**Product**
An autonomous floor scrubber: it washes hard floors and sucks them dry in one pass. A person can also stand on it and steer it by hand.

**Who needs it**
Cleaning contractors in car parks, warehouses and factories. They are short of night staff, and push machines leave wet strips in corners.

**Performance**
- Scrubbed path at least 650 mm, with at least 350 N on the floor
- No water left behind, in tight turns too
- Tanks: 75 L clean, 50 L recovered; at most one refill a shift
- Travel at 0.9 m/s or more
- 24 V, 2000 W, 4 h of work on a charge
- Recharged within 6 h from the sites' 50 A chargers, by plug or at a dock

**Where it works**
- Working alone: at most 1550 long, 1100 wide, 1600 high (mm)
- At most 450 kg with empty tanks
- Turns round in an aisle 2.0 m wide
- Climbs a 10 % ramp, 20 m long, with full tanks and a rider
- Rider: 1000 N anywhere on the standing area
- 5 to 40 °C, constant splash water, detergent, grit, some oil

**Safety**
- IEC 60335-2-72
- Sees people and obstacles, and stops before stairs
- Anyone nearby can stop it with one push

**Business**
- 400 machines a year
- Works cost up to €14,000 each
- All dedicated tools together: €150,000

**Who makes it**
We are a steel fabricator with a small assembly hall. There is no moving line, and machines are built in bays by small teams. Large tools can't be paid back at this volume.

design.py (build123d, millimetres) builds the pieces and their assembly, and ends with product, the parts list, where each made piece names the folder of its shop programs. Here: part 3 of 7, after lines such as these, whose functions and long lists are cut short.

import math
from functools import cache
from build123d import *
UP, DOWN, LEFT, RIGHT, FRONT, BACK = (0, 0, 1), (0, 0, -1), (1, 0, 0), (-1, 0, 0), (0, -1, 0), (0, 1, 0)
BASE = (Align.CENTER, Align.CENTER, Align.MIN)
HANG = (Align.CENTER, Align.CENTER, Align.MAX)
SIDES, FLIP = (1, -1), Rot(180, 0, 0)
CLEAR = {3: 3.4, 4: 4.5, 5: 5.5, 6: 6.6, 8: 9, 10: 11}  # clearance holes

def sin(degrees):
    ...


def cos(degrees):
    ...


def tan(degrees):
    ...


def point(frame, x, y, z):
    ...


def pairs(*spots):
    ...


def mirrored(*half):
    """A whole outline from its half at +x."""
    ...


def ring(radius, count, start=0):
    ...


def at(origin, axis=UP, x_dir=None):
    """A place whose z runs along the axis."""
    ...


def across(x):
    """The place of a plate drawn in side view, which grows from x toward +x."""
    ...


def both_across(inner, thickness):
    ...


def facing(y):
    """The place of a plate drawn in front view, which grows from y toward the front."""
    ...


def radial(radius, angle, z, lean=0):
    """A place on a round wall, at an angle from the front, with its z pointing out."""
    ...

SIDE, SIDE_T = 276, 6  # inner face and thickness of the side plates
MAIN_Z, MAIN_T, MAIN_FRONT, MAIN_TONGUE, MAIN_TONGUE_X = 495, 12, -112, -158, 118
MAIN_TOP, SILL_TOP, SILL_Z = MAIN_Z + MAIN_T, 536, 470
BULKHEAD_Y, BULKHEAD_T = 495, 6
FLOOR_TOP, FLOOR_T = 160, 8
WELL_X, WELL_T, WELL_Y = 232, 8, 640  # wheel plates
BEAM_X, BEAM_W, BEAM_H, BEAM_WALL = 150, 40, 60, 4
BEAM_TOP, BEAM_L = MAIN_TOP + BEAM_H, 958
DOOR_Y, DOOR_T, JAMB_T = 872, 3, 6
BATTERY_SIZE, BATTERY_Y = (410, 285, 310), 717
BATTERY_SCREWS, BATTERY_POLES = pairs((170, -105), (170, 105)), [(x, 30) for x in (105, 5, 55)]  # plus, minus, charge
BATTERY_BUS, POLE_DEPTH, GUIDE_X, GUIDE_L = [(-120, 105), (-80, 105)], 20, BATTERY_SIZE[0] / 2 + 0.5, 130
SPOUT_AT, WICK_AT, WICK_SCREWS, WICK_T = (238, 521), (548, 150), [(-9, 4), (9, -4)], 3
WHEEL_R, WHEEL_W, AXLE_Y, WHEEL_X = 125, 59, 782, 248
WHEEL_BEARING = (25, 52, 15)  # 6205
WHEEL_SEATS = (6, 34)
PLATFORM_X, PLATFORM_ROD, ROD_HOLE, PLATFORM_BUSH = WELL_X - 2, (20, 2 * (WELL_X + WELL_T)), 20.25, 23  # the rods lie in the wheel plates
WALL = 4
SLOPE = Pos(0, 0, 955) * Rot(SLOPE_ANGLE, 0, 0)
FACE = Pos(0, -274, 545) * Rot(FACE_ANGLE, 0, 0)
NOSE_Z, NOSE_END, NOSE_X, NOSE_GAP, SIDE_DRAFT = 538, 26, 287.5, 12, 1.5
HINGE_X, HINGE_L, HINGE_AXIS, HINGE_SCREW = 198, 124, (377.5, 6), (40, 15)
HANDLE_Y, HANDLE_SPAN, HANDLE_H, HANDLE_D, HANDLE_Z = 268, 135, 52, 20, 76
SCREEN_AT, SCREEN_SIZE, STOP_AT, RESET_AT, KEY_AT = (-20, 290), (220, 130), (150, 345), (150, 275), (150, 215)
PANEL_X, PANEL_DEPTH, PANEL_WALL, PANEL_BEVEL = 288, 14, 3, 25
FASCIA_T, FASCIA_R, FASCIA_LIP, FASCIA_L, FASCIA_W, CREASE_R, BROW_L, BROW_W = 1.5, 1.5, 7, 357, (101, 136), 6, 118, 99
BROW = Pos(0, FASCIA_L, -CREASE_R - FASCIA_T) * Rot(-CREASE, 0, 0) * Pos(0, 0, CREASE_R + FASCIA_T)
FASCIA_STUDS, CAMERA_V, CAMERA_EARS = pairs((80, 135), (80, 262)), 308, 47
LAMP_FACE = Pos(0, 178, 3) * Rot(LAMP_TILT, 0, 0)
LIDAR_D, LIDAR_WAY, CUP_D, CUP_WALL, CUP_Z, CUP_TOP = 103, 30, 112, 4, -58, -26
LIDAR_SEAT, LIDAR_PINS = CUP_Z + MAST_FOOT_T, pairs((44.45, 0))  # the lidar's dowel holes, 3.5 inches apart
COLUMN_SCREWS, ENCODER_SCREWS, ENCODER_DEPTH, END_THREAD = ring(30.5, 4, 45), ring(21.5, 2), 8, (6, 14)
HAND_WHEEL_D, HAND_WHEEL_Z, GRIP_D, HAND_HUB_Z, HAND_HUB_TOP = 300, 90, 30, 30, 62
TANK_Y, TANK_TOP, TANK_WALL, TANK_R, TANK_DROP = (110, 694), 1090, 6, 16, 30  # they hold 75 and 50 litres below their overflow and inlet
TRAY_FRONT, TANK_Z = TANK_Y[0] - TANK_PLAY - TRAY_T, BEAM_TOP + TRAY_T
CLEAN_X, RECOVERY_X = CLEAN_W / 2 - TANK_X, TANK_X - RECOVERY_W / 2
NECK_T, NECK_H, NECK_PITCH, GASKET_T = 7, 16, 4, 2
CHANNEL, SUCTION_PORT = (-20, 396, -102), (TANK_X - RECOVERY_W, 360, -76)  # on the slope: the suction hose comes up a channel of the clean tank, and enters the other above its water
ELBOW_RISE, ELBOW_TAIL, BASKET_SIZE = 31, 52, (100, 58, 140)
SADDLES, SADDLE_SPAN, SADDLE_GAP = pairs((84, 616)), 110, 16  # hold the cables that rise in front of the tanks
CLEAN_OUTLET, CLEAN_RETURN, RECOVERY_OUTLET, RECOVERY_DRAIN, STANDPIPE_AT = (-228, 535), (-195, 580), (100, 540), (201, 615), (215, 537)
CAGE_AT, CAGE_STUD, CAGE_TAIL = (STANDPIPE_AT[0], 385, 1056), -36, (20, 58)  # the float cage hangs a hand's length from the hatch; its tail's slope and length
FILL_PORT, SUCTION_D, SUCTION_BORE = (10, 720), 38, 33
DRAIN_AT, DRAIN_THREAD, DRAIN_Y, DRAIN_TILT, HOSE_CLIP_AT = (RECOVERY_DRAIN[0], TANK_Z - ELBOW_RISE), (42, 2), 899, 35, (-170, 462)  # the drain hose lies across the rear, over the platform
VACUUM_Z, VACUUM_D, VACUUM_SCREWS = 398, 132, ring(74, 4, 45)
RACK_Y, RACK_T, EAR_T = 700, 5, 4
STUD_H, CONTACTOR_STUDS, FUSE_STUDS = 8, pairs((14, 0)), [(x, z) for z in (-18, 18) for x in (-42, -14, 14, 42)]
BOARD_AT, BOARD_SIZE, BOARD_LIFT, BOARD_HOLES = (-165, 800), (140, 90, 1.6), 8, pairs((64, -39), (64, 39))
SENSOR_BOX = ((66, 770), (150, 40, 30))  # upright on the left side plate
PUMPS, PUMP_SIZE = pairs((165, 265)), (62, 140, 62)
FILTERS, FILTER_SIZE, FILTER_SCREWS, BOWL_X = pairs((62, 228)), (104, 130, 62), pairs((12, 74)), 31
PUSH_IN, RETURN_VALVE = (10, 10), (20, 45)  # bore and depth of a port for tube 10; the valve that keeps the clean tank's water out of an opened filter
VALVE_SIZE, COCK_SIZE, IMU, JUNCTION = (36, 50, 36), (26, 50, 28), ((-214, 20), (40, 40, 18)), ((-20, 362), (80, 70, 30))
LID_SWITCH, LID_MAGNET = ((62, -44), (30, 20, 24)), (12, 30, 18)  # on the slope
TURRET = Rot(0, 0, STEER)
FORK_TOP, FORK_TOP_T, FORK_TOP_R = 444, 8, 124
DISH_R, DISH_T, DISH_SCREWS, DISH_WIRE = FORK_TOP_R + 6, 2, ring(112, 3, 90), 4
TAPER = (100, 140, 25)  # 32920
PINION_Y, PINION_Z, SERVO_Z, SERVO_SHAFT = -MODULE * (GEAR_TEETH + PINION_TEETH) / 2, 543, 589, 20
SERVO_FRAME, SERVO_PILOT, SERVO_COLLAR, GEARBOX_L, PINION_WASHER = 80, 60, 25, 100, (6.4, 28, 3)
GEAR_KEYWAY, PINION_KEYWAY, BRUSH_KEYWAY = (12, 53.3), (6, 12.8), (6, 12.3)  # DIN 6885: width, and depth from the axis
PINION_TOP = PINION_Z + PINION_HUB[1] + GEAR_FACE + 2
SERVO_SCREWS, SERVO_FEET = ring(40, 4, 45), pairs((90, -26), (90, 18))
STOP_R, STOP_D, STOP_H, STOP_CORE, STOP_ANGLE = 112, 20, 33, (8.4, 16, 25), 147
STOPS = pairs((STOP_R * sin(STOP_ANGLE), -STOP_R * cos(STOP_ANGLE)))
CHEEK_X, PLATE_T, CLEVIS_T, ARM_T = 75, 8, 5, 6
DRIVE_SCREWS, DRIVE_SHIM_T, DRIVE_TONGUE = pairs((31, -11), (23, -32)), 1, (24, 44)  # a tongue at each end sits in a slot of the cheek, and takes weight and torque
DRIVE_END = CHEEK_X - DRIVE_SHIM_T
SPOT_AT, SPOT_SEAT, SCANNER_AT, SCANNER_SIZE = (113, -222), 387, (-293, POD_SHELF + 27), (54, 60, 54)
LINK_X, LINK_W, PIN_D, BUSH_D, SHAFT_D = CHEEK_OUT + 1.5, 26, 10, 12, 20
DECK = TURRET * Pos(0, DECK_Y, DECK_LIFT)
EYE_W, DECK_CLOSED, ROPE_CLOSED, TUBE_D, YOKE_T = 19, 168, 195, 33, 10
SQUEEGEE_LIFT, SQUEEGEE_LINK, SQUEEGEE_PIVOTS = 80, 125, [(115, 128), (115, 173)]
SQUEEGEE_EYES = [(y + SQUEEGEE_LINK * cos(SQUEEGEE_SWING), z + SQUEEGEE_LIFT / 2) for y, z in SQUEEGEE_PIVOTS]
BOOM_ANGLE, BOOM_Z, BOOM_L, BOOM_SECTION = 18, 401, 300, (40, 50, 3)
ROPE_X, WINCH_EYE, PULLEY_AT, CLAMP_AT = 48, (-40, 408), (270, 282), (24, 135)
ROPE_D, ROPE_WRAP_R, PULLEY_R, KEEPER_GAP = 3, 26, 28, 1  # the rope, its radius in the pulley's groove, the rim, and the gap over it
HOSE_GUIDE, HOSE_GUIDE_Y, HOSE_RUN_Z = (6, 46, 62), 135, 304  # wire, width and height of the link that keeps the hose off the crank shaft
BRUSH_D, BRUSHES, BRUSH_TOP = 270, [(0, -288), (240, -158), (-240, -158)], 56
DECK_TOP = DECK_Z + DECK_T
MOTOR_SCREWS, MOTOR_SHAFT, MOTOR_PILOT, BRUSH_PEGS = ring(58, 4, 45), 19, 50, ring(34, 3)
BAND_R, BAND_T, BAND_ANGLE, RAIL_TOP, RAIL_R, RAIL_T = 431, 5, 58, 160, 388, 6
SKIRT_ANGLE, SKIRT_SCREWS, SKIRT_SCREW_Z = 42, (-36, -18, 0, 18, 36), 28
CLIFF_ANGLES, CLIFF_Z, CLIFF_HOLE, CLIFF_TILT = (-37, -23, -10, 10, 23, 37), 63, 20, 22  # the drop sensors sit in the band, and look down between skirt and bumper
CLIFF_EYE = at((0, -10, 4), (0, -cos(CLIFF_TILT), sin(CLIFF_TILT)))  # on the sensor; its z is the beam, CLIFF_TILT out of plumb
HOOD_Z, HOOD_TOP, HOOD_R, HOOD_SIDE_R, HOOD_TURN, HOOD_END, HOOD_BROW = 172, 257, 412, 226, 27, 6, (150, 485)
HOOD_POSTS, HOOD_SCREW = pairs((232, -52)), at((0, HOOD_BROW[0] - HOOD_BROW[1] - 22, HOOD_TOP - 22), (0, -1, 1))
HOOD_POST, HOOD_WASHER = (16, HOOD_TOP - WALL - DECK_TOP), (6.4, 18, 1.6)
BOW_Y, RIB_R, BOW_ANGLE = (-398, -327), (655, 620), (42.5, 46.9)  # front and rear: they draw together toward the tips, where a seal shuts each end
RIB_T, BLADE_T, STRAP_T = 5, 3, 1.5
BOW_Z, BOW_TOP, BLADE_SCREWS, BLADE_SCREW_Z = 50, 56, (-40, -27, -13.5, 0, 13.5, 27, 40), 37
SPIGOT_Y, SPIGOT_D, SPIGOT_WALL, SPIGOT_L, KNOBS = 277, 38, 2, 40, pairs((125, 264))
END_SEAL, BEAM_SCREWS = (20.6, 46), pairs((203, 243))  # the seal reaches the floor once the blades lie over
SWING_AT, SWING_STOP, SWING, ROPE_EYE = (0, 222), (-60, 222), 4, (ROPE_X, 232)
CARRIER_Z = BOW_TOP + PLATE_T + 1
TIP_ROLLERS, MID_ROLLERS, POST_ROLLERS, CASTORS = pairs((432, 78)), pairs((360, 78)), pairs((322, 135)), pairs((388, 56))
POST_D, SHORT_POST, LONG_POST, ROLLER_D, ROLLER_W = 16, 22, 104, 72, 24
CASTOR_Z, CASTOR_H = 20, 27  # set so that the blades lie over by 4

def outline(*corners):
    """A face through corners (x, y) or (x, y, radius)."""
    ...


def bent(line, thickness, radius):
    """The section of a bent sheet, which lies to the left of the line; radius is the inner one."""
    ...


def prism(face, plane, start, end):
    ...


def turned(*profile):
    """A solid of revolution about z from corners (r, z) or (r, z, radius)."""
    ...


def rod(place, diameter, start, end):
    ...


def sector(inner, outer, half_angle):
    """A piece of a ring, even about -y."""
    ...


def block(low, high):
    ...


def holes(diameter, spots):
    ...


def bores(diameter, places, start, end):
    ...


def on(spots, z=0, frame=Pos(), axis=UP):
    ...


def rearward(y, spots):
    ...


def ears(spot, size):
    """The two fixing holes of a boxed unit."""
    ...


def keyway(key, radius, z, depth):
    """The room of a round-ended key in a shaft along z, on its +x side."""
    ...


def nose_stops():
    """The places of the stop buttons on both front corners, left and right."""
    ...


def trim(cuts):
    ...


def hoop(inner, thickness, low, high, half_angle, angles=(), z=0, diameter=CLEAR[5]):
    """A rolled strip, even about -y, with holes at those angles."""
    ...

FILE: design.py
def hood_body(inset=0):
    low, draft = HOOD_Z - 12, 3
    grow = 12 * tan(draft) - inset / cos(draft)
    centre = Vector(sin(HOOD_TURN), -cos(HOOD_TURN)) * (HOOD_R - HOOD_SIDE_R)
    front, side, rear = (centre + Vector(sin(a), -cos(a)) * (HOOD_SIDE_R + grow) for a in (HOOD_TURN, 90, 180))
    brow = HOOD_BROW[1] - inset * math.sqrt(2)
    with BuildPart() as body:
        with BuildSketch(Plane.XY.offset(low)):
            with BuildLine():
                ThreePointArc((-front.X, front.Y), (0, -HOOD_R - grow), front)
                for s in SIDES:
                    ThreePointArc(*((s * p.X, p.Y) for p in (front, side, rear)))
                Line(rear, (-rear.X, rear.Y))
            make_face()
        extrude(amount=HOOD_TOP - inset - low, dir=UP, taper=draft)
        add(Pos(0, HOOD_BROW[0]) * Rot(0, 0, 90) * turned((0, 100), (brow + HOOD_TOP - 100, 100), (brow - 20, HOOD_TOP + 20), (0, HOOD_TOP + 20)), mode=Mode.INTERSECT)
        fillet([e for e in body.edges() if e.bounding_box().min.Z > low + 1], 10 - inset)
    return body.part


def hood_cuts():
    """The opening round the fork, and a notch over the rollers on each side."""
    notch = ((-247, 150), (33, 150), (33, 207), (-143, 207))
    return [(Plane.XY, outline(*mirrored((150, -272, 110), (196, -110, 150), (196, 40, 8))), HOOD_TOP - 20, HOOD_TOP + 5),
            *((Plane((0, 0, 0), (s * cos(60), sin(60), 0), (s * sin(60), -cos(60), 0)), outline(*((u, s * z, 11) for u, z in notch)), 300, 400) for s in SIDES)]


def make_deck_hood():
    with BuildPart() as hood:
        add(hood_body())
        add(hood_body(WALL), mode=Mode.SUBTRACT)
        add(block((-400, -500, HOOD_Z), (400, HOOD_END, 300)), mode=Mode.INTERSECT)
        trim(hood_cuts())
        bores(CLEAR[6], on(HOOD_POSTS, HOOD_TOP) + [HOOD_SCREW], -6, 1)
    return hood.part


def make_hood_stay():
    top, knee = (point(HOOD_SCREW, 0, v, -WALL - 0.06) for v in (12, -26))
    with BuildPart() as stay:
        add(prism(bent([(top.Y, top.Z), (knee.Y, knee.Z), (knee.Y, DECK_TOP)], ARM_T, ARM_T), Plane.YZ, -10, 10))
        bores(6, [HOOD_SCREW], -WALL - ARM_T - 1, 0)
    return stay.part


def post_profile(diameter, length):
    r = diameter / 2
    return (0, 0), (r - 0.5, 0), (r, 0.5), (r, length - 0.5), (r - 0.5, length), (0, length)


def post(diameter, length):
    with BuildPart() as bar:
        add(turned(*post_profile(diameter, length)))
        bores(END_THREAD[0], [at((0, 0, 0), DOWN), at((0, 0, length))], -END_THREAD[1], 0)
    return bar.part


def make_platform_rod():
    return post(*PLATFORM_ROD)


def make_hood_post():
    return post(*HOOD_POST)


def make_roller_post():
    return post(POST_D, LONG_POST)


def make_roller_foot():
    return post(POST_D, SHORT_POST)


# ---- Squeegee ----

def make_squeegee_beam():
    with BuildPart() as beam:
        with BuildSketch():
            add(Pos(0, BOW_Y[1]) * Rot(0, 0, 180) * sector(RIB_R[1] - 44, RIB_R[1] + 10, BOW_ANGLE[1] + 0.5))
            for s in SIDES:
                add(outline(*((s * x, *rest) for x, *rest in ((290, 200), (304, 122, 10), (348, 54, 15), (400, 38, 15), (450, 68, 10), (440, 100), (400, 130)))))
            holes(SPIGOT_D + 0.3, [(0, SPIGOT_Y)])
            holes(8, CASTORS)
            holes(CLEAR[8], KNOBS)
            holes(6, TIP_ROLLERS + BEAM_SCREWS)
            holes(CLEAR[6], MID_ROLLERS + POST_ROLLERS)
        extrude(amount=BOW_TOP - BOW_Z)
    return beam.part


def make_front_rib():
    return hoop(RIB_R[0], RIB_T, 22, BOW_Z, BOW_ANGLE[0], BLADE_SCREWS, BLADE_SCREW_Z, 5)


def make_rear_rib():
    return hoop(RIB_R[1], RIB_T, 22, BOW_Z, BOW_ANGLE[1], BLADE_SCREWS, BLADE_SCREW_Z, 5)


FRONT_NOTCHES = (-34, -20, -7, 7, 20, 34)


def make_front_blade():
    with BuildPart() as blade:
        add(hoop(RIB_R[0] - BLADE_T, BLADE_T, 0, BOW_Z - 0.5, BOW_ANGLE[0] + 1, BLADE_SCREWS, BLADE_SCREW_Z))
        bores(12, [radial(RIB_R[0], a, 0) for a in FRONT_NOTCHES], -5, 1)  # the water comes in here
    return blade.part


def make_rear_blade():
    return hoop(RIB_R[1] + RIB_T, BLADE_T, 0, BOW_Z - 0.5, BOW_ANGLE[1] + 3, BLADE_SCREWS, BLADE_SCREW_Z)


def make_end_seal():
    with BuildPart() as seal:
        with BuildSketch():
            Rectangle(*END_SEAL, align=(Align.MIN, Align.MAX))
        extrude(amount=BLADE_T)
    return seal.part


def make_front_strap():
    return hoop(RIB_R[0] - BLADE_T - STRAP_T, STRAP_T, 22, 44, BOW_ANGLE[0], BLADE_SCREWS, BLADE_SCREW_Z)


def make_rear_strap():
    return hoop(RIB_R[1] + RIB_T + BLADE_T, STRAP_T, 22, 44, BOW_ANGLE[1] - 1, BLADE_SCREWS, BLADE_SCREW_Z)


def make_suction_spigot():  # takes a 38 hose
    with BuildPart() as tube:
        Cylinder(SPIGOT_D / 2, SPIGOT_L, align=BASE)
        Cylinder(SPIGOT_D / 2 - SPIGOT_WALL, SPIGOT_L, align=BASE, mode=Mode.SUBTRACT)
    return tube.part


def make_swing_plate():
    with BuildPart() as plate:
        with BuildSketch():
            add(outline(*mirrored((62, 204, 10), (144, 252, 8), (144, 284, 8), (100, 286, 8), (40, 254, 20))))
            holes(8, [SWING_AT, SWING_STOP])
            for x, y in KNOBS:  # open to the rear: a squeegee that snags pulls out from under its knobs
                SlotCenterPoint((x, y + 20), (x, y), CLEAR[8], mode=Mode.SUBTRACT)
        extrude(amount=PLATE_T)
    return plate.part


def make_carrier_base():
    with BuildPart() as plate:
        with BuildSketch():
            add(outline(*mirrored((CHEEK_X, 198), (CHEEK_X, 248))))
            holes(BUSH_D, [SWING_AT])
            with Locations(SWING_STOP):
                SlotOverall(PIN_D + 2 * math.dist(SWING_AT, SWING_STOP) * sin(SWING), PIN_D + 0.6, rotation=90, mode=Mode.SUBTRACT)
            holes(6, [ROPE_EYE])
        extrude(amount=PLATE_T)
    return plate.part


def make_carrier_cheek():
    eyes = [(y, z - SQUEEGEE_LIFT) for y, z in SQUEEGEE_EYES]
    with BuildPart() as cheek:
        with BuildSketch():
            add(outline((198, CARRIER_Z), (248, CARRIER_Z), (248, eyes[1][1] + 14, 10), (218, eyes[1][1] + 14, 10)))
            holes(8, eyes)
        extrude(amount=PLATE_T)
    return cheek.part


# ---- Standard parts ----

def socket(across_flats, top, depth):
    with BuildSketch(Plane.XY.offset(top)) as hexagon:
        RegularPolygon(across_flats / 2, 6, major_radius=False)
    extrude(hexagon.sketch, -depth, mode=Mode.SUBTRACT)


def shank(d, length):
    return (0, -length), (d / 2 - 0.6, -length), (d / 2, 0.6 - length), (d / 2, 0)


def make_cap_screw(d, length):
    head, key = {3: (5.5, 2.5), 4: (7, 3), 5: (8.5, 4), 6: (10, 5), 8: (13, 6), 10: (16, 8)}[d]
    with BuildPart() as screw:
        add(turned(*shank(d, length), (head / 2, 0), (head / 2, 0.9 * d), (head / 2 - 0.1 * d, d), (0, d)))
        socket(key, d, 0.55 * d)
    return screw.part


def make_button_screw(d, length):
    head, key = {4: (7.6, 2.5), 5: (9.5, 3), 6: (10.5, 4), 8: (14, 5), 10: (17.5, 6)}[d]
    with BuildPart() as screw:
        add(turned(*shank(d, length), (head / 2, 0), (head / 2, 0.1 * d), (0.4 * head, 0.33 * d), (0.22 * head, 0.55 * d), (0, 0.55 * d)))
        socket(key, 0.55 * d, 0.3 * d)
    return screw.part


def make_tapping_screw(d, length):
    with BuildPart() as screw:
        add(turned((0, -length), (0.5, -length), (d / 2, 0.8 * d - length), (d / 2, 0), (0.95 * d, 0), (0.95 * d, 2.3), (3, 4), (0, 4)))
        with Locations((0, 0, 4)):
            Box(4.4, 1, 4, mode=Mode.SUBTRACT)
            Box(1, 4.4, 4, mode=Mode.SUBTRACT)
    return screw.part


def make_set_screw(d, length):
    with BuildPart() as screw:
        add(turned(*shank(d, length), (0, 0)))
        socket(d / 2, 0, d / 2)
    return screw.part


def make_shoulder_screw(d, length):
    thread, reach, head, high, key = {8: (6, 11, 13, 5.5, 4), 10: (8, 13, 16, 7, 5)}[d]
    with BuildPart() as screw:
        add(turned(*shank(thread, reach), (d / 2 - 0.02, 0), (d / 2 - 0.02, length), (head / 2, length), (head / 2, length + high - 0.6), (head / 2 - 0.6, length + high), (0, length + high)))
        socket(key, length + high, 3.5)
    return screw.part


def make_sleeve(bore, diameter, length):
    with BuildPart() as sleeve:
        Cylinder(diameter / 2, length, align=BASE)
        if bore:
            Cylinder(bore / 2, length, align=BASE, mode=Mode.SUBTRACT)
    return sleeve.part


def make_nut(d, across_flats, height):
    with BuildPart() as nut:
        with BuildSketch():
            RegularPolygon(across_flats / 2, 6, major_radius=False)
            Circle(d / 2, mode=Mode.SUBTRACT)
        extrude(amount=height)
    return nut.part


def make_lock_nut(d, across_flats, height, collar):
    with BuildPart() as nut:
        add(make_nut(d, across_flats, height))
        add(turned((d / 2, height), (0.47 * across_flats, height), (0.4 * across_flats, height + collar), (d / 2, height + collar)))
    return nut.part


def make_spring_pin(d, length):
    r = d / 2 + 0.04
    with BuildPart() as pin:
        add(turned((0.3 * d, 0), (r - 0.4, 0), (r, 1), (r, length - 1), (r - 0.4, length), (0.3 * d, length)))
        add(block((0, -0.3, 0), (d, 0.3, length)), mode=Mode.SUBTRACT)
    return pin.part


def make_ring_nut():  # KM20
    with BuildPart() as nut:
        add(turned((50, 0), (60, 0), (65, 4), (65, 18), (50, 18)))
        with PolarLocations(65, 4):
            Box(8, 10, 40, mode=Mode.SUBTRACT)
    return nut.part


def make_key(width, height, length):
    with BuildPart() as key:
        add(keyway((width, height, length), 0, 0, 0))
    return key.part


def make_bush(bore, diameter, flange_d, length=PLATE_T, collar=0.95):
    r, out = bore / 2 + 0.02, diameter / 2 + 0.04
    with BuildPart() as bush:
        add(turned((r, -length), (out - 0.4, -length), (out, 0.8 - length), (out, 0), (flange_d / 2, 0), (flange_d / 2, collar), (r, collar)))
    return bush.part


def make_inner_ring(bore, outside, width):
    return make_sleeve(bore, bore + 0.32 * (outside - bore), width)


def make_outer_ring(bore, outside, width):
    return make_sleeve(bore + 0.32 * (outside - bore) + 0.1, outside, width)


def make_taper_cup():
    with BuildPart() as cup:
        add(turned((62.5, 0), (TAPER[1] / 2, 0, 1.5), (TAPER[1] / 2, 20), (66.5, 20)))
    return cup.part


def make_taper_cone():
    with BuildPart() as cone:
        add(turned((TAPER[0] / 2, 0), (56, 0), (62.85, 2), (66.25, 19), (59, 21), (59, TAPER[2]), (TAPER[0] / 2, TAPER[2], 1.5)))
    return cone.part


def make_lip_seal(shaft, outside, width):
    r, out = shaft / 2, outside / 2
    with BuildPart() as seal:
        add(turned((r + 1, 0), (out, 0), (out, width), (out - 2, width), (out - 2, 2), (r + 3, 2), (r + 3, width - 2), (r, width - 3)))
    return seal.part


def make_o_ring(bore, cord):
    with BuildPart() as o_ring:
        Torus((bore + cord) / 2, cord / 2)
    return o_ring.part


def make_grommet(hole, plate):
    r = hole / 2
    with BuildPart() as grommet:
        add(turned((r - 2, -plate), (r - 0.3, -plate), (r + 0.2, 0.6 - plate), (r + 0.2, 0), (r + 3, 0), (r + 3, 2, 1), (r - 2, 2, 1)))
    return grommet.part


def make_star_knob():  # DIN 6336
    with BuildPart() as knob:
        with BuildSketch(Plane.XY.offset(13)):
            Circle(20)
            with PolarLocations(22.4, 7):
                Circle(6, mode=Mode.SUBTRACT)
        extrude(amount=13)
        add(turned(*shank(8, 20), (7, 0), (7, 13), (0, 13)))
    return knob.part


def make_eye_bolt():
    with BuildPart() as bolt:
        add(turned(*shank(6, PLATE_T), (8, 0), (8, 4), (0, 4)))
        with Locations(at((0, 0, 14), LEFT)):
            Torus(9, 3)
    return bolt.part


def make_hose_guide():
    wire, width, height = HOSE_GUIDE
    with BuildPart() as guide:
        with BuildSketch():
            SlotOverall(height + 2 * wire, width + 2 * wire, rotation=90)
            SlotOverall(height, width, rotation=90, mode=Mode.SUBTRACT)
        extrude(amount=wire / 2, both=True)
        fillet(guide.edges().filter_by(Axis.Z, reverse=True), wire / 2 - 0.1)
    return guide.part


def make_panel_clip():
    gap = PANEL_X + PANEL_DEPTH - PANEL_WALL - SIDE - SIDE_T
    with BuildPart() as clip:
        add(turned((0, -SIDE_T - 5), (3, -SIDE_T - 5), (4.5, -SIDE_T - 1.5), (4.5, -SIDE_T - 0.6), (3.9, -SIDE_T - 0.1), (3.9, 0), (6, 0), (6, gap - 2), (12, gap - 2), (12, gap), (0, gap)))
        with Locations((0, 0, 8)):
            Box(4, 20, 22, align=HANG, mode=Mode.SUBTRACT)
    return clip.part


def make_grab_handle():
    half, bend, lean = HANDLE_SPAN / 2, 22, Rot(-22, 0, 0)
    with BuildPart() as handle:
        with BuildLine(Plane(lean * facing(0))):
            FilletPolyline((-half, -10), (-half, HANDLE_H), (half, HANDLE_H), (half, -10), radius=bend)
        with BuildSketch(Plane(lean * Pos(-half, 0, -10))):
            Circle(HANDLE_D / 2)
        sweep()
        split(bisect_by=Plane.XY)
        bores(8, on(pairs((half, 0))), 0, 14)
    return handle.part


def hinge_leaf(side, length):
    """side 1: the fixed leaf with the outer knuckles and the pin; -1: the leaf on the lid."""
    low, half = (0.1 if side < 0 else 0) - HINGE_AXIS[1], HINGE_L / 2  # room for the formed lid's thickness
    with BuildPart() as leaf:
        add(prism(outline((side * 6.5, low), (side * length, low), (side * length, 3, 3), (side * 6.5, 3, 1)), Plane.YZ, -half, half))
        for start, end in ([(-half, -40.2), (40.2, half)] if side > 0 else [(-40, 40)]):
            add([rod(across(0), 11, start, end), prism(outline((0, -3), (side * 8, -3), (side * 8, 2), (0, 2)), Plane.YZ, start, end)])
        add(rod(across(0), 5 if side > 0 else 5.1, -50, 50), mode=Mode.ADD if side > 0 else Mode.SUBTRACT)
        if side > 0:
            add(block((-half, 26, 1), (half, 29, 4)), mode=Mode.SUBTRACT)
        bores(5, on(pairs((HINGE_SCREW[0], side * HINGE_SCREW[1]))), low, 1.5)
    return leaf.part


def make_hinge_base():
    return hinge_leaf(1, 48)


def make_hinge_leaf():
    return hinge_leaf(-1, 24)


def barb(radius, panel):
    """The shank of a part that snaps into a panel, from its end to the panel's face."""
    return (radius - 0.5, -panel - 3), (radius + 0.5, -panel - 1), (radius + 0.5, -panel - 0.4), (radius, -panel - 0.2), (radius, 0)


def make_lid_pull():
    with BuildPart() as pull:
        add(turned((0, -14), (17, -14), *barb(17.9, WALL), (25, 0), (24, 2), (16, 2), (15, -12), (0, -12)))
        with Locations((0, 4, 1)):
            Box(32, 7, 3, align=HANG)
    return pull.part


def make_sonar(panel):
    with BuildPart() as sensor:
        add(turned((0, -9), (7, -9), *barb(8, panel), (11, 0), (11, 2), (9.5, 3), (7.5, 3), (7.5, 1.5), (0, 1.5)))
    return sensor.part


def make_blanking_plug():
    with BuildPart() as plug:
        add(turned((0, -1), (6.5, -1), (6.5, -WALL - 3), *barb(8, WALL), (12, 0), (12, 2.5, 2), (0, 2.5)))
    return plug.part


def make_bumper_eyelet():
    with BuildPart() as eyelet:
        with BuildSketch():
            SlotOverall(42, 22)
        extrude(amount=5, taper=20)
        add(turned((0, -9), (5, -9), *barb(6, WALL), (0, 0)))
        with BuildSketch(Plane.XY.offset(5)):
            SlotOverall(22, 7)
        extrude(amount=-4.5, mode=Mode.SUBTRACT)
        bores(7, [Pos()], -9, 1)
    return eyelet.part


def make_cliff_sensor():
    with BuildPart() as sensor:
        add(turned((0, -10), (8, -10), *barb(CLIFF_HOLE / 2 - 0.1, BAND_T + 0.2), (13, 0), (13, 7, 1), (0, 7)))
        add(prism(outline(*mirrored((12, -3), (12, 8))), Plane(CLIFF_EYE), 0, 6), mode=Mode.SUBTRACT)
        bores(5, on(pairs((3.5, 0)), 0, CLIFF_EYE), -1, 0)  # sender and receiver
    return sensor.part


def make_panel_unit(head, high, depth):
    """A switch, socket or camera for a 22 mm hole."""
    with BuildPart() as unit:
        add(turned((0, -depth), (10, -depth), (10, -14), (11, -14), (11, 0), (head / 2, 0), (head / 2, 2), (14.5, 3), (14.5, high, 1), (0, high)))
    return unit.part


def make_stop_head():
    with BuildPart() as head:
        add(turned((0, 11), (12, 11), (14, 22), (20, 24), (20, 34, 4), (0, 36)))
    return head.part


def make_touch_screen():
    with BuildPart() as screen:
        with BuildSketch():
            RectangleRounded(SCREEN_SIZE[0] + 20, SCREEN_SIZE[1] + 20, 10)
        extrude(amount=3)
        with BuildSketch():
            RectangleRounded(SCREEN_SIZE[0] - 1.5, SCREEN_SIZE[1] - 1.5, 6)
        extrude(amount=-26)
    return screen.part


def make_boxed_unit(size, fins=0, sockets=0, upper=0, studs=()):
    """A cased unit on two ears, with sockets along its lower and upper edge and studs on its face."""
    w, h, d = size
    with BuildPart() as unit:
        with BuildSketch():
            RectangleRounded(w + 28, 22, 4)
            holes(CLEAR[4], ears((0, 0), size))
        extrude(amount=EAR_T)
        with BuildSketch():
            RectangleRounded(w, h, 4)
        extrude(amount=d)
        if fins:
            with Locations((0, 0, d)), GridLocations(w / (fins + 1), 0, fins, 1):
                Box(w / (fins + 1) / 2, h, 8, align=HANG, mode=Mode.SUBTRACT)
        for edge, count in ((-1, sockets), (1, upper)):
            if count:
                with Locations((0, edge * h / 2, d / 2 - 3)), GridLocations(w / (count + 0.5), 0, count, 1):
                    Box(13, 12, 10)
                    Box(10, 12, 7, mode=Mode.SUBTRACT)
        if studs:
            add([rod(place, 16, 0, STUD_H) for place in on(studs, d)])
    return unit.part


def make_pump():
    w, h, d = PUMP_SIZE
    with BuildPart() as pump:
        add(make_boxed_unit((w, 60, 10)))
        add([rod(at((0, 0, d / 2), BACK), 54, -h / 2, 25), block((-w / 2, 25, 0), (w / 2, h / 2 - 14, d))])
        add([rod(at((s * 16, 0, d / 2), BACK), 15, h / 2 - 14, h / 2) for s in SIDES])
    return pump.part


def filter_ports():
    """Outlet and inlet, on top of the head."""
    return [at((s * BOWL_X, FILTER_SIZE[1] / 2, FILTER_SIZE[2] / 2), BACK) for s in SIDES]


def make_filter():
    w, h, d = FILTER_SIZE
    with BuildPart() as pair:
        with BuildSketch():
            add(outline(*mirrored((24, 30), (24, FILTER_SCREWS[0][1] + 8, 4))))
            holes(CLEAR[4], FILTER_SCREWS)
        extrude(amount=EAR_T)
        add([block((-w / 2, 28, 0), (w / 2, h / 2 - 12, d)), *(rod(at((s * BOWL_X, 0, d / 2 + 3), BACK), 42, -h / 2, 28) for s in SIDES)])
        add([rod(port, 15, -12, 0) for port in filter_ports()])
        bores(PUSH_IN[0], filter_ports(), -PUSH_IN[1], 0)
    return pair.part


def make_return_valve():
    (tube, depth), (diameter, length) = PUSH_IN, RETURN_VALVE
    with BuildPart() as valve:
        add(turned((3.5, -depth), (tube / 2, -depth), (tube / 2, 0), (diameter / 2, 0, 2), (diameter / 2, length, 2), (tube / 2, length), (tube / 2, length - depth), (3.5, length - depth)))
    return valve.part


def make_drain_cock():
    with BuildPart() as cock:
        add(make_boxed_unit(COCK_SIZE))
        add(at((0, -COCK_SIZE[1] / 2, 16), FRONT) * turned((0, 0), (8, 0), (8, 20), (14, 20), (14, 29, 2), (0, 29)))
    return cock.part


def make_vacuum_motor():
    r = VACUUM_D / 2
    with BuildPart() as motor:
        add(turned((0, -86), (42, -85), (44, -82), (r, -78, 4), (r, -68), (r - 2, -68), (r - 2, 0), (82, 0), (82, 4), (r, 4), (r, 62, 6), (0, 62)))
        add(rod(at((0, 0, 36), RIGHT), 38, 0, 92))
        bores(32, [at((0, 0, 36), RIGHT)], 60, 92)
        add([Rot(0, 0, a) * block((-5, -r, -46), (5, 6 - r, -14)) for a in range(-60, 61, 15)], mode=Mode.SUBTRACT)  # the exhaust, toward the floor
        bores(CLEAR[5], on(VACUUM_SCREWS), 0, 4)
    return motor.part

def make_battery():  # its poles lie sunk in insulating sockets, so that nothing live can touch the frame
    w, d, h = BATTERY_SIZE
    with BuildPart() as battery:
        Box(w, d, h, align=BASE)
        fillet(battery.edges().filter_by(Axis.Z), 10)
        bores(24, on(BATTERY_POLES, h), -POLE_DEPTH, 0)
        bores(12, on(BATTERY_BUS, h), -POLE_DEPTH, 0)
        bores(8, on(BATTERY_SCREWS), 0, 16)
        for x, z in pairs((110, h - 70)):  # grips
            add(prism(outline((d / 2, z - 20), (d / 2 - 40, z - 20), (d / 2 - 40, z + 35), (d / 2 - 12, z + 35), (d / 2 - 12, z + 20), (d / 2, z + 20)), Plane.YZ, x - 55, x + 55), mode=Mode.SUBTRACT)
    return battery.part


def make_spigot(hole, tail, bore, inside=TANK_WALL):  # spun into the tank's wall; a long one is a standpipe
    r, seat = hole / 2 - 0.1, [(tail / 2, -inside), (tail / 2, -TANK_WALL)] if inside > TANK_WALL else []
    with BuildPart() as spigot:
        add(turned((bore / 2, -inside), *seat, (r, -TANK_WALL), (r, 0), (r + 7, 0), (r + 7, 4), (tail / 2, 4), (tail / 2, 30), (bore / 2, 30)))
    return spigot.part


def elbow(rise):
    """A square turn from z into a hose tail along y."""
    turn = at((0, 0, rise), BACK)
    add([rod(Pos(), SUCTION_D + 2, 0, rise + SUCTION_D / 2 + 1), rod(turn, SUCTION_D, 0, ELBOW_TAIL)])
    bores(SUCTION_BORE + 1, [Pos()], -40, rise + SUCTION_BORE / 2 + 1)
    bores(SUCTION_BORE, [turn], 0, ELBOW_TAIL)


def make_tank_elbow(inside=0):  # spun into the tank's wall
    with BuildPart() as fitting:
        add([rod(Pos(), 39.8, -TANK_WALL, 0), rod(Pos(), 54, 0, 4), rod(Pos(), SUCTION_D, -TANK_WALL - inside, 0)])
        elbow(ELBOW_RISE)
    return fitting.part


def make_drain_elbow():
    with BuildPart() as fitting:
        add([rod(Pos(), SUCTION_D, -40, 0), rod(Pos(), DRAIN_THREAD[0], -16, 0), rod(Pos(), 52, 0, 3)])
        elbow(DRAIN_Y - DOOR_Y)
    return fitting.part


def make_drain_valve():  # a quarter turn of its grip opens the full bore
    with BuildPart() as valve:
        add(turned((SUCTION_BORE / 2, -44), (SUCTION_D / 2, -44), (SUCTION_D / 2, -20), (20, -20), (20, 10), (22, 10), (22, 36, 3), (0, 36), (0, 0), (SUCTION_BORE / 2, 0)))
    return valve.part


def make_hose_clip():
    rise = DRAIN_Y - DOOR_Y - DOOR_T
    with BuildPart() as clip:
        add([rod(at((0, 0, rise), LEFT), 44, -8, 8), block((-8, -8, 0), (8, 8, 4)), turned(*shank(5, 8), (0, 0))])
        bores(40, [at((0, 0, rise), LEFT)], -8, 8)
        add(block((-8, -19.4, rise), (8, 19.4, 2 * rise)), mode=Mode.SUBTRACT)
        split(bisect_by=Plane.XY.offset(rise + 8), keep=Keep.BOTTOM)
    return clip.part


def make_cuff(tail, hose, wall):  # the end of a hose, which is stretched over its tail
    r, out = tail / 2 - 0.15 * wall, max(tail / 2 + wall, hose / 2 + 2)
    with BuildPart() as cuff:
        add(turned((r + 1, -22), (out, -22), (out, 6), (hose / 2 + 0.2, 6), (hose / 2 + 0.2, 0), (r, 0), (r, -20)))
    return cuff.part


def make_float_cage():
    tail = at((0, 0, 0), (0, cos(CAGE_TAIL[0]), -sin(CAGE_TAIL[0])))
    with BuildPart() as cage:
        add([rod(Pos(), 48, -70, 22), rod(tail, SUCTION_D, 0, CAGE_TAIL[1]), block((-12, CAGE_STUD - 12, 19), (12, 0, 22))])
        bores(43, [Pos()], -67, 19.5)
        bores(SUCTION_BORE, [tail], 0, CAGE_TAIL[1])
        bores(12.2, on([(0, CAGE_STUD)]), 19, 22)
        with Locations((0, 0, -48)):
            Box(16, 60, 32, mode=Mode.SUBTRACT)
            Box(60, 16, 32, mode=Mode.SUBTRACT)
    return cage.part


def make_cage_stud():  # spun into the tank's roof
    seat = CAGE_AT[2] + 22 - TANK_TOP
    with BuildPart() as stud:
        add(turned((0, seat - 6), *((r, z + seat) for r, z in barb(6, 3)), (7.9, seat), (7.9, 0), (13, 0), (13, 3), (0, 3)))
        with Locations((0, 0, seat + 5)):
            Box(3, 20, 12, align=HANG, mode=Mode.SUBTRACT)
    return stud.part


def make_level_sensor():
    with BuildPart() as sensor:
        add(turned((0, -500), (4, -500), (5, -498), (5, 2), (12, 2), (12, 12, 2), (0, 12)))
    return sensor.part


def make_sensor_bush():
    with BuildPart() as bush:
        add(turned((4.8, -TANK_WALL - 3), (7.5, -TANK_WALL - 3), (8.4, -TANK_WALL - 1), (8.4, 0), (12, 0), (12, 2), (4.8, 2)))
    return bush.part


def make_basket():  # all that the hose brings passes through it
    w, d, h = BASKET_SIZE
    floor = SUCTION_D / 2 + 5 - h
    with BuildPart() as basket:
        with BuildSketch(Plane.XY.offset(floor)):
            RectangleRounded(w, d, 12)
        extrude(amount=h)
        with BuildSketch(Plane.XY.offset(floor + 2)):
            RectangleRounded(w - 4, d - 4, 10)
        extrude(amount=h - 2, mode=Mode.SUBTRACT)
        with Locations((0, 0, floor)), GridLocations(8, 0, 10, 1):
            Box(3, d, h - 60, align=BASE, mode=Mode.SUBTRACT)
        bores(SUCTION_D - 0.1, [at((0, 0, 0), RIGHT)], 0, w / 2)
    return basket.part


def make_tank_neck(bore):  # spun into the tank's roof
    r, out = bore / 2, bore / 2 + NECK_T
    with BuildPart() as neck:
        add(turned((r, -TANK_WALL), (out - 0.1, -TANK_WALL), (out - 0.1, 0), (out + 8, 0), (out + 8, 3), (out, 3), (out, NECK_H), (r, NECK_H)))
    return neck.part


def make_cap_gasket(bore):
    return make_sleeve(bore, bore + 2 * NECK_T, GASKET_T)


def make_tank_cap(bore):  # squeezes its gasket by 15 %
    r, roof = bore / 2 + NECK_T, NECK_H + 0.85 * GASKET_T
    with BuildPart() as cap:
        add(turned((0, roof), (r, roof), (r, 4), (r + 5, 4), (r + 5, roof + 3, 2), (0, roof + 3)))
        with PolarLocations(r + 6, 12):
            Cylinder(3, 30, align=BASE, mode=Mode.SUBTRACT)
    return cap.part


def make_cable_saddle():
    half = SADDLE_SPAN / 2
    with BuildPart() as saddle:
        add(prism(outline(*mirrored((half - 9, SADDLE_GAP), (half - 9, 0), (half + 7, 0), (half + 7, 4), (half - 5, 4), (half - 5, SADDLE_GAP + 4, 3))), Plane.XZ, -6, 6))
        bores(CLEAR[4], on(pairs((half, 0))), 0, 4)
    return saddle.part


def make_spout():
    with BuildPart() as spout:
        with BuildLine(Plane.YZ):
            FilletPolyline((0, 0), (0, 58), (-42, 58), radius=24)
        with BuildSketch():
            Circle(11)
            Circle(7, mode=Mode.SUBTRACT)
        sweep()
        add(turned((6, -18), (8, -18), (8, 0), (13, 0), (13, 9), (6, 9)))
    return spout.part


def make_static_wick():
    with BuildPart() as wick:
        with BuildSketch():
            add(outline((-16, 12, 3), (-16, -2, 3), (14, -24), (22, -24), (16, 4, 3)))
            holes(CLEAR[5], WICK_SCREWS)
        extrude(amount=WICK_T)
        add(at((18, -20, 4), FRONT) * turned((0, 0), (2.5, 0), (2.5, 30), (4, 30), (4, 68, 2), (0, 68)))
    return wick.part


def make_door_catch():
    with BuildPart() as catch:
        add(turned(*shank(5, 8), (12.5, 0), (12.5, 9), (0, 9)))
    return catch.part


def make_pedal():
    with BuildPart() as pedal:
        with BuildSketch():
            RectangleRounded(90, 110, 7)
        extrude(amount=8, taper=15)
        bores(4, on(pairs((30, 0))), 0, 6.5)
    return pedal.part


# ---- Wheels ----

def make_rear_wheel():
    seat, (a, b), w = WHEEL_BEARING[1] / 2 - 0.03, WHEEL_SEATS, WHEEL_BEARING[2]
    with BuildPart() as wheel:
        add(turned((seat, 0), (34, 0), (34, 30), (100, 30), (100, 1), (110, 1), (110, 58), (103, 58), (96, 49, 12), (44, 49, 14), (34, 58), (seat, 58), (seat, b), (seat - 3, b), (seat - 3, a + w), (seat, a + w)))
        for k in range(5):
            add(Rot(0, 0, 72 * k + 15) * prism(outline((36, 45), (102, 45), (102, 57), (70, 52), (36, 56)), Plane.XZ, -2.5, 2.5))
    return wheel.part


def make_tyre(inner, width):
    with BuildPart() as tyre:
        add(turned((inner, 0), (WHEEL_R, 0, 7), (WHEEL_R, width, 7), (inner, width)))
    return tyre.part


def make_wheel_cap():
    with BuildPart() as cap:
        add(turned((0, 1.5), (24, 1.5), (24, -6), (25.5, -6), (26, -5), (26, 0), (31, 0), (30, 2), (0, 3.5)))
    return cap.part


def drive_tongue(side):
    with BuildSketch(Plane.XY.offset(side * DRIVE_END)) as tongue:
        SlotOverall(*DRIVE_TONGUE[::-1], rotation=90)
    extrude(tongue.sketch, side * PLATE_T)


def make_drive_housing():
    with BuildPart() as housing:
        add(turned((5.05, -2), (50, -2), (50, DRIVE_END - 1), (49, DRIVE_END), (0, DRIVE_END), (0, 61), (44, 61), (44, 3), (5.05, 3)))
        drive_tongue(1)
        bores(8, on(DRIVE_SCREWS), DRIVE_END - 12, DRIVE_END)
    return housing.part


def make_drive_stub():
    with BuildPart() as stub:
        add(turned((0, -DRIVE_END), (49, -DRIVE_END), (50, 1 - DRIVE_END), (50, -23), (42, -23), (42, -58), (0, -58)))
        drive_tongue(-1)
        bores(8, on(DRIVE_SCREWS), -DRIVE_END, 12 - DRIVE_END)
    return stub.part


def make_drive_rotor():
    with BuildPart() as rotor:
        add(turned((0, -20), (5, -20), (5, 8), (27.5, 8), (27.5, 38), (5, 38), (5, 59), (0, 59)))
    return rotor.part


def make_drive_hub():
    with BuildPart() as hub:
        add(turned((62.5, -44), (72, -44), (72, -8), (96, -8), (96, -39), (105, -39), (105, 39), (96, 39), (96, 8), (72, 8), (72, 44), (62.5, 44)))
    return hub.part


def make_roller():
    r, w = ROLLER_D / 2, ROLLER_W
    with BuildPart() as roller:
        add(turned((4.05, 0), (8, 0), (8, 4), (20, 4), (21, 0.5), (r, 0.5, 11), (r, w - 0.5, 11), (21, w - 0.5), (20, w - 4), (8, w - 4), (8, w), (4.05, w)))
    return roller.part


def make_post_buffer():
    with BuildPart() as buffer:
        add(turned((POST_D / 2 - 0.2, 0), (18, 0, 9), (18, 34, 9), (POST_D / 2 - 0.2, 34)))
    return buffer.part


def make_castor_fork():
    with BuildPart() as fork:
        add(prism(outline((-9, 0), (9, 0), (7, -CASTOR_H - 6, 6), (-7, -CASTOR_H - 6, 6)), Plane.YZ, -10, 10))
        add(block((-7.5, -12, -50), (7.5, 12, 20 - CASTOR_H)), mode=Mode.SUBTRACT)
        add([rod(at((0, 0, -CASTOR_H), LEFT), 5, -9, 9), rod(Pos(), 8, 0, 18)])
    return fork.part


def make_castor_wheel():
    with BuildPart() as wheel:
        add(turned((2.55, -7), (16, -7, 4), (16, 7, 4), (2.55, 7)))
    return wheel.part


def make_rope_pulley():
    with BuildPart() as pulley:
        add(turned((5.05, 0), (12, 0), (12, 12), (PULLEY_R, 12), (PULLEY_R, 15), (23.5, 19.5, 2), (PULLEY_R, 24), (PULLEY_R, 27), (12, 27), (12, 29), (5.05, 29)))
    return pulley.part


def make_hand_wheel():
    r = (HAND_WHEEL_D - GRIP_D) / 2
    with BuildPart() as wheel:
        add(turned(*((r + u * GRIP_D / 2, HAND_WHEEL_Z + v * GRIP_D / 2, GRIP_D / 2 - 0.5) for u, v in ((-1, -1), (1, -1), (1, 1), (-1, 1)))))
        add(turned((27, 14), (37, 14, 3), (42, 84, 6), (14, 84), (14, HAND_HUB_TOP), (8.5, HAND_HUB_TOP), (8.5, HAND_HUB_Z), (27, HAND_HUB_Z)))
        for angle in (-25, -135, 120):
            for reach, z, width, height in ((30, 68, 22, 11), (r, HAND_WHEEL_Z, 17, 9)):
                with BuildSketch(Plane(Rot(0, 0, angle) * at((reach, 0, z), LEFT))):
                    Ellipse(width, height)
            loft()
        add(Pos(r * cos(50), r * sin(50), HAND_WHEEL_Z) * turned((0, 5), (9, 5), (9, 20), (25, 27, 6), (25, 44, 10), (0, 46)))  # spinner
        add(block((0, -2.5, HAND_HUB_Z), (10.8, 2.5, HAND_HUB_TOP)), mode=Mode.SUBTRACT)
    return wheel.part


def make_hand_wheel_cap():
    with BuildPart() as cap:
        add(turned((0, 0), (12, 0), (12, -8), (14, -7), (14, 0), (32, 0), (30, 4), (0, 6)))
    return cap.part


def make_magnet_screw():
    with BuildPart() as screw:
        add(turned(*shank(6, 10), (11, 0), (11, 4), (0, 4)))
        socket(4, 4, 2.5)
    return screw.part


def make_column_encoder():
    with BuildPart() as encoder:
        add(turned((0, 5), (16, 5), (16, 0), (25, 0), (25, 10), (0, 10)))
        bores(CLEAR[3], on(ENCODER_SCREWS), 0, 10)
    return encoder.part


# ---- Motors ----

def make_servo_gearbox():
    with BuildPart() as gearbox:
        with BuildSketch():
            RectangleRounded(SERVO_FRAME, SERVO_FRAME, 6)
        extrude(amount=16)
        add(turned((0, -4), (SERVO_PILOT / 2, -4), (SERVO_PILOT / 2, 0), (SERVO_FRAME / 2 - 1, 0), (SERVO_FRAME / 2 - 1, GEARBOX_L - 18), (0, GEARBOX_L - 18)))
        with BuildSketch(Plane.XY.offset(GEARBOX_L - 18)):
            RectangleRounded(62, 62, 5)
        extrude(amount=18)
        bores(SERVO_COLLAR + 0.1, [Pos()], -4, 30)
        bores(6, on(SERVO_SCREWS), 0, 14)
    return gearbox.part


def make_servo_motor():
    with BuildPart() as motor:
        with BuildSketch():
            RectangleRounded(60, 60, 8)
        extrude(amount=104)
        add([rod(Pos(), 54, 104, 128), block((-20, 30, 70), (-4, 44, 90)), block((4, 30, 70), (20, 44, 90))])  # brake and encoder, power and signal sockets
    return motor.part


def make_output_shaft(diameter, out, key, key_length):
    with BuildPart() as shaft:
        add(turned((0, -out), (diameter / 2 - 0.6, -out), (diameter / 2, 0.6 - out), (diameter / 2, 29.9), (0, 29.9)))
        add(keyway((key, key, key_length), diameter / 2, 1 + key_length / 2 - out, 0.6 * key))
    return shaft.part


def make_servo_shaft():  # the end screw draws the pinion against the collar
    out = SERVO_Z - PINION_Z - 0.5
    with BuildPart() as shaft:
        add(make_output_shaft(SERVO_SHAFT, out, PINION_KEYWAY[0], 28))
        add(rod(Pos(), SERVO_COLLAR, PINION_TOP - SERVO_Z, 29.9))
        bores(END_THREAD[0], [Pos()], -out, 16 - out)
    return shaft.part


def make_brush_motor():
    with BuildPart() as motor:
        add(turned((0, -6), (MOTOR_PILOT / 2, -6), (MOTOR_PILOT / 2, 0), (66, 0), (66, 10), (51, 10), (51, 62), (50, 63), (50, 140, 6), (0, 140)))
        bores(MOTOR_SHAFT + 0.1, [Pos()], -6, 30)
        bores(6, on(MOTOR_SCREWS), 0, 10)
    return motor.part


def make_brush_back():
    with BuildPart() as back:
        add(turned((22, 40), (125, 40), (125, BRUSH_TOP, 4), (92, BRUSH_TOP), (88, BRUSH_TOP - 7), (60, BRUSH_TOP - 7), (56, BRUSH_TOP), (22, BRUSH_TOP)))
        add([rod(place, 10, 0, 6) for place in on(BRUSH_PEGS, BRUSH_TOP)])
        bores(10, on(ring(74, 6, 30)), 39, 60)  # the water runs through
    return back.part


def make_bristles():
    with BuildPart() as bristles:
        add(turned((80, 0), (BRUSH_D / 2, 0), (120, 40), (82, 40)))
        with PolarLocations(110, 48):
            Box(80, 1.5, 37, align=BASE, mode=Mode.SUBTRACT)
    return bristles.part


def make_bristle_skirt():
    with BuildPart() as skirt:
        add(hoop(BAND_R + BAND_T, BLADE_T, 4, 48, SKIRT_ANGLE, SKIRT_SCREWS, SKIRT_SCREW_Z))
        add([radial(BAND_R, 1.5 * k, 0) * block((-0.4, 0, 0), (0.4, 19, 10)) for k in range(-27, 28)], mode=Mode.SUBTRACT)
    return skirt.part


def make_nozzle():
    with BuildPart() as nozzle:
        add(turned((2, -8), (4, -8), (4, 0), (7, 0), (7, 6), (6, 6), (6, 24), (3, 24), (3, 10), (2, 10)))
    return nozzle.part


def make_actuator_housing(closed):
    with BuildPart() as housing:
        add(prism(outline((-12, -12, 12), (12, -12, 12), (12, 19), (-12, 19)), Plane.YZ, -EYE_W / 2, EYE_W / 2))
        with BuildSketch(Plane.XY.offset(18)):
            with Locations((0, 19)):
                SlotCenterToCenter(38, 44, rotation=90)
        extrude(amount=30)
        add(rod(Pos(), TUBE_D, 48, closed - 16))
        bores(20.1, [Pos()], 49, closed)
        bores(PIN_D + 0.1, [across(0)], -20, 20)
    return housing.part


def make_actuator_rod(closed):
    with BuildPart() as ram:
        add(turned((0, 50), (10, 50), (10, closed + 8), (8, closed + 10), (0, closed + 10)))
        add([block((s * EYE_W / 2 - (s < 0), -10, closed - 14), (s * EYE_W / 2 + (s > 0), 10, closed + 10)) for s in SIDES], mode=Mode.SUBTRACT)
        bores(PIN_D + 0.1, [at((0, 0, closed), LEFT)], -20, 20)
    return ram.part


def make_tube_clamp():
    with BuildPart() as clamp:
        with BuildSketch():
            add(outline((BOOM_SECTION[0] / 2 - ROPE_X, -33), (22, -33), (22, 18.5, 6), (BOOM_SECTION[0] / 2 - ROPE_X, 18.5)))
            Circle(TUBE_D / 2, mode=Mode.SUBTRACT)
        extrude(amount=8, both=True)
        bores(CLEAR[6], [at((0, -CLAMP_AT[0], 0), LEFT)], -40, 40)
    return clamp.part


# ---- Sensors and lamps ----

def make_lidar():
    r = LIDAR_D / 2
    with BuildPart() as lidar:
        add(turned((0, LIDAR_SEAT), (r, LIDAR_SEAT), (r, -26), (36, -26), (36, 18), (r, 18), (r, 34), (0, 34)))
        bores(6, [Pos()], LIDAR_SEAT, LIDAR_SEAT + 11)
        bores(4.4, on(LIDAR_PINS), LIDAR_SEAT, LIDAR_SEAT + 5.5)
    return lidar.part


def make_beacon_base():
    with BuildPart() as base:
        add(turned((0, 0), (26, 0), (26, 7), (34, 9), (34, 26), (0, 26)))
        with PolarLocations(34, 10):
            Box(6, 6, 20, align=BASE, mode=Mode.SUBTRACT)
        bores(5, [Pos()], 0, 11)
    return base.part


def make_beacon_dome():
    with BuildPart() as dome:
        add(turned((31, 0), (34, 0), (34, 22, 11), (0, 23), (0, 20), (31, 19, 8)))
    return dome.part


def make_nose_camera():
    with BuildPart() as camera:
        add([block((-38, -13, -24), (38, 13, -FASCIA_T)), block((-54, -7, -NOSE_GAP - 2), (54, 7, -NOSE_GAP))])
        bores(CLEAR[5], on(pairs((CAMERA_EARS, 0))), -20, 0)
        bores(9, on(pairs((16, 0)) + [(0, 0)]), -3, 0)
    return camera.part


def make_small_camera():
    with BuildPart() as camera:
        add(block((-22, -8, -5), (22, 8, 0)))
        bores(7, on(pairs((12, 0))), -1, 0)
    return camera.part


def make_box_module(size):
    with BuildPart() as module:
        Box(*size, align=BASE)
    return module.part


def make_lamp(diameter, depth):
    r = diameter / 2
    with BuildPart() as lamp:
        add(turned((0, -depth), (r, -depth), (r, 0), (1.15 * r, 0), (1.1 * r, 1.5), (0.9 * r, 1.5), (0.5 * r, -2), (0, -1)))
    return lamp.part


def make_scanner():
    w, d, h = SCANNER_SIZE
    with BuildPart() as scanner:
        Box(w, d, h)
        bores(5, on(pairs((16, 8))), -h / 2, 10 - h / 2)
    return scanner.part


def make_spot_lamp():
    with BuildPart() as lamp:
        for y, width, height in ((-52, 76, 50), (-25, 74, 49), (15, 60, 42), (40, 36, 28)):
            with BuildSketch(Plane(at((0, y, 30), BACK))):
                SlotOverall(width, height)
        loft(ruled=True)
        for x in (-20, -10, 0, 10, 20):  # cooling grooves
            add(prism(outline((-38, 52 - abs(x) / 8), (38, 38), (38, 60), (-38, 60)), Plane.YZ, x - 2, x + 2), mode=Mode.SUBTRACT)
        Cylinder(11, 14, align=BASE)
        with BuildSketch(Plane(at((0, -52, 30), BACK))):
            SlotOverall(62, 36)
        extrude(amount=5, mode=Mode.SUBTRACT)
        bores(8, [Pos()], 0, 12)
    return lamp.part


def make_spot_lens():
    with BuildPart() as lens:
        with BuildSketch():
            SlotOverall(61.8, 35.8)
        extrude(amount=2)
        add(turned((0, 2), (13, 2), (9, 6, 8), (0, 7)))
    return lens.part


def make_control_board():
    with BuildPart() as board:
        with BuildSketch():
            Rectangle(*BOARD_SIZE[:2])
            holes(3.2, BOARD_HOLES)
        extrude(amount=BOARD_SIZE[2])
    return board.part


def make_board_standoff():
    with BuildPart() as standoff:
        add(make_nut(3, 5.5, BOARD_LIFT))
        add(turned(*shank(3, 5), (1.5, 1), (0, 1)))
    return standoff.part


# ---- Where each copy stands ----

def both_sides(x, spots, frame=Pos(), out=1):
    """Places on both faces at x, with their z pointing outward (or inward)."""
    return [frame * at((s * x, y, z), (s * out, 0, 0)) for y, z in spots for s in SIDES]


def ear_screws(places, size):
    return [screw for place in places for screw in on(ears((0, 0), size), EAR_T, place)]


def link_at(x, start, end):
    return TURRET * at((x, *start), LEFT, (0, end[0] - start[0], end[1] - start[1]))


def links_at(start, end):
    return [link_at(x, start, end) for x in (LINK_X, -LINK_X - PLATE_T)]


def link_bushes(*ends):
    return [TURRET * at((s * LINK_X, *end), (-s, 0, 0)) for s in SIDES for end in ends]


def on_panels(spot, z):
    return [panel * Pos(s * spot[0], spot[1], z) for s, panel in zip(SIDES, PANELS)]


PANELS = [across(PANEL_X), at((-PANEL_X, 0, 0), RIGHT, FRONT)]
REAR_WHEELS = both_sides(WHEEL_X, [(AXLE_Y, WHEEL_R)])
DRIVE = TURRET * at((0, 0, WHEEL_R), RIGHT, FRONT)
SERVO = Pos(0, PINION_Y, SERVO_Z)
STOP_POSTS = on(STOPS, MAIN_Z, axis=DOWN) + on([(0, -STOP_R)], FORK_TOP + DISH_T, TURRET)
RACK, BAY = RACK_Y + RACK_T, BULKHEAD_Y + BULKHEAD_T
BOARD = rearward(RACK + BOARD_LIFT, [BOARD_AT])[0]
HINGES = on(pairs((HINGE_X, HINGE_AXIS[0])), HINGE_AXIS[1], SLOPE)
INLET, DRAIN = SLOPE * at(SUCTION_PORT, RIGHT, DOWN), at((*RECOVERY_DRAIN, TANK_Z), DOWN, RIGHT)
DRAIN_ELBOW = rearward(DOOR_Y, [DRAIN_AT])[0] * Rot(0, 0, -90 - DRAIN_TILT)
DRAIN_VALVE = at((HOSE_CLIP_AT[0], DRAIN_Y, HOSE_CLIP_AT[1]), RIGHT)
CAGE_END = at(CAGE_AT, (0, cos(CAGE_TAIL[0]), -sin(CAGE_TAIL[0]))) * Pos(0, 0, CAGE_TAIL[1])
INLET_END, OUTLET_END = (place * at((0, ELBOW_TAIL, ELBOW_RISE), BACK) for place in (INLET, DRAIN))
DRAIN_HOSE_ENDS = [OUTLET_END, DRAIN_ELBOW * Pos(0, 0, -40) * FLIP, DRAIN_ELBOW * at((0, ELBOW_TAIL, DRAIN_Y - DOOR_Y), BACK), DRAIN_VALVE * Pos(0, 0, -44) * FLIP]
LID_SWITCH_AT = SLOPE * at((-SIDE, *LID_SWITCH[0]), LEFT)
NOSE_STOPS = nose_stops()
SENSOR_BOX_AT = at((SIDE, *SENSOR_BOX[0]), RIGHT, UP)
HOOD_SEATS = on(HOOD_POSTS, HOOD_TOP, DECK) + [DECK * HOOD_SCREW]
MOTORS = on(BRUSHES, DECK_TOP, DECK)
TANKS = [Pos(CLEAN_X, 0, 0), Pos(RECOVERY_X, 0, 0)]
BAR, BROW_AT = FACE * LAMP_FACE, FACE * BROW
PLACES = {
    "Side plate": both_across(SIDE, SIDE_T),
    "Main plate": [Pos(0, 0, MAIN_Z)],
    "Apron": [Pos(0, MAIN_FRONT + SIDE_T / 2, 0) * Rot(0, 0, a) * facing(SIDE_T / 2) * Pos((SIDE + MAIN_TONGUE_X) / 2, (SILL_TOP + MAIN_TOP) / 2) for a in (0, 180)],
    "Nose floor": [Pos()],
    "Beam": rearward(DOOR_Y - JAMB_T - BEAM_L, pairs((BEAM_X, MAIN_TOP + BEAM_H / 2))),
    "Bulkhead": [facing(BAY)],
    "Battery floor": [Pos(0, 0, FLOOR_TOP - FLOOR_T)],
    "Battery guide": [Pos(0, 0, FLOOR_TOP + FLOOR_T / 2) * Rot(0, a, 0) * Pos(0, 0, -FLOOR_T / 2) for a in (0, 180)],
    "Wheel plate": both_across(WELL_X, WELL_T),
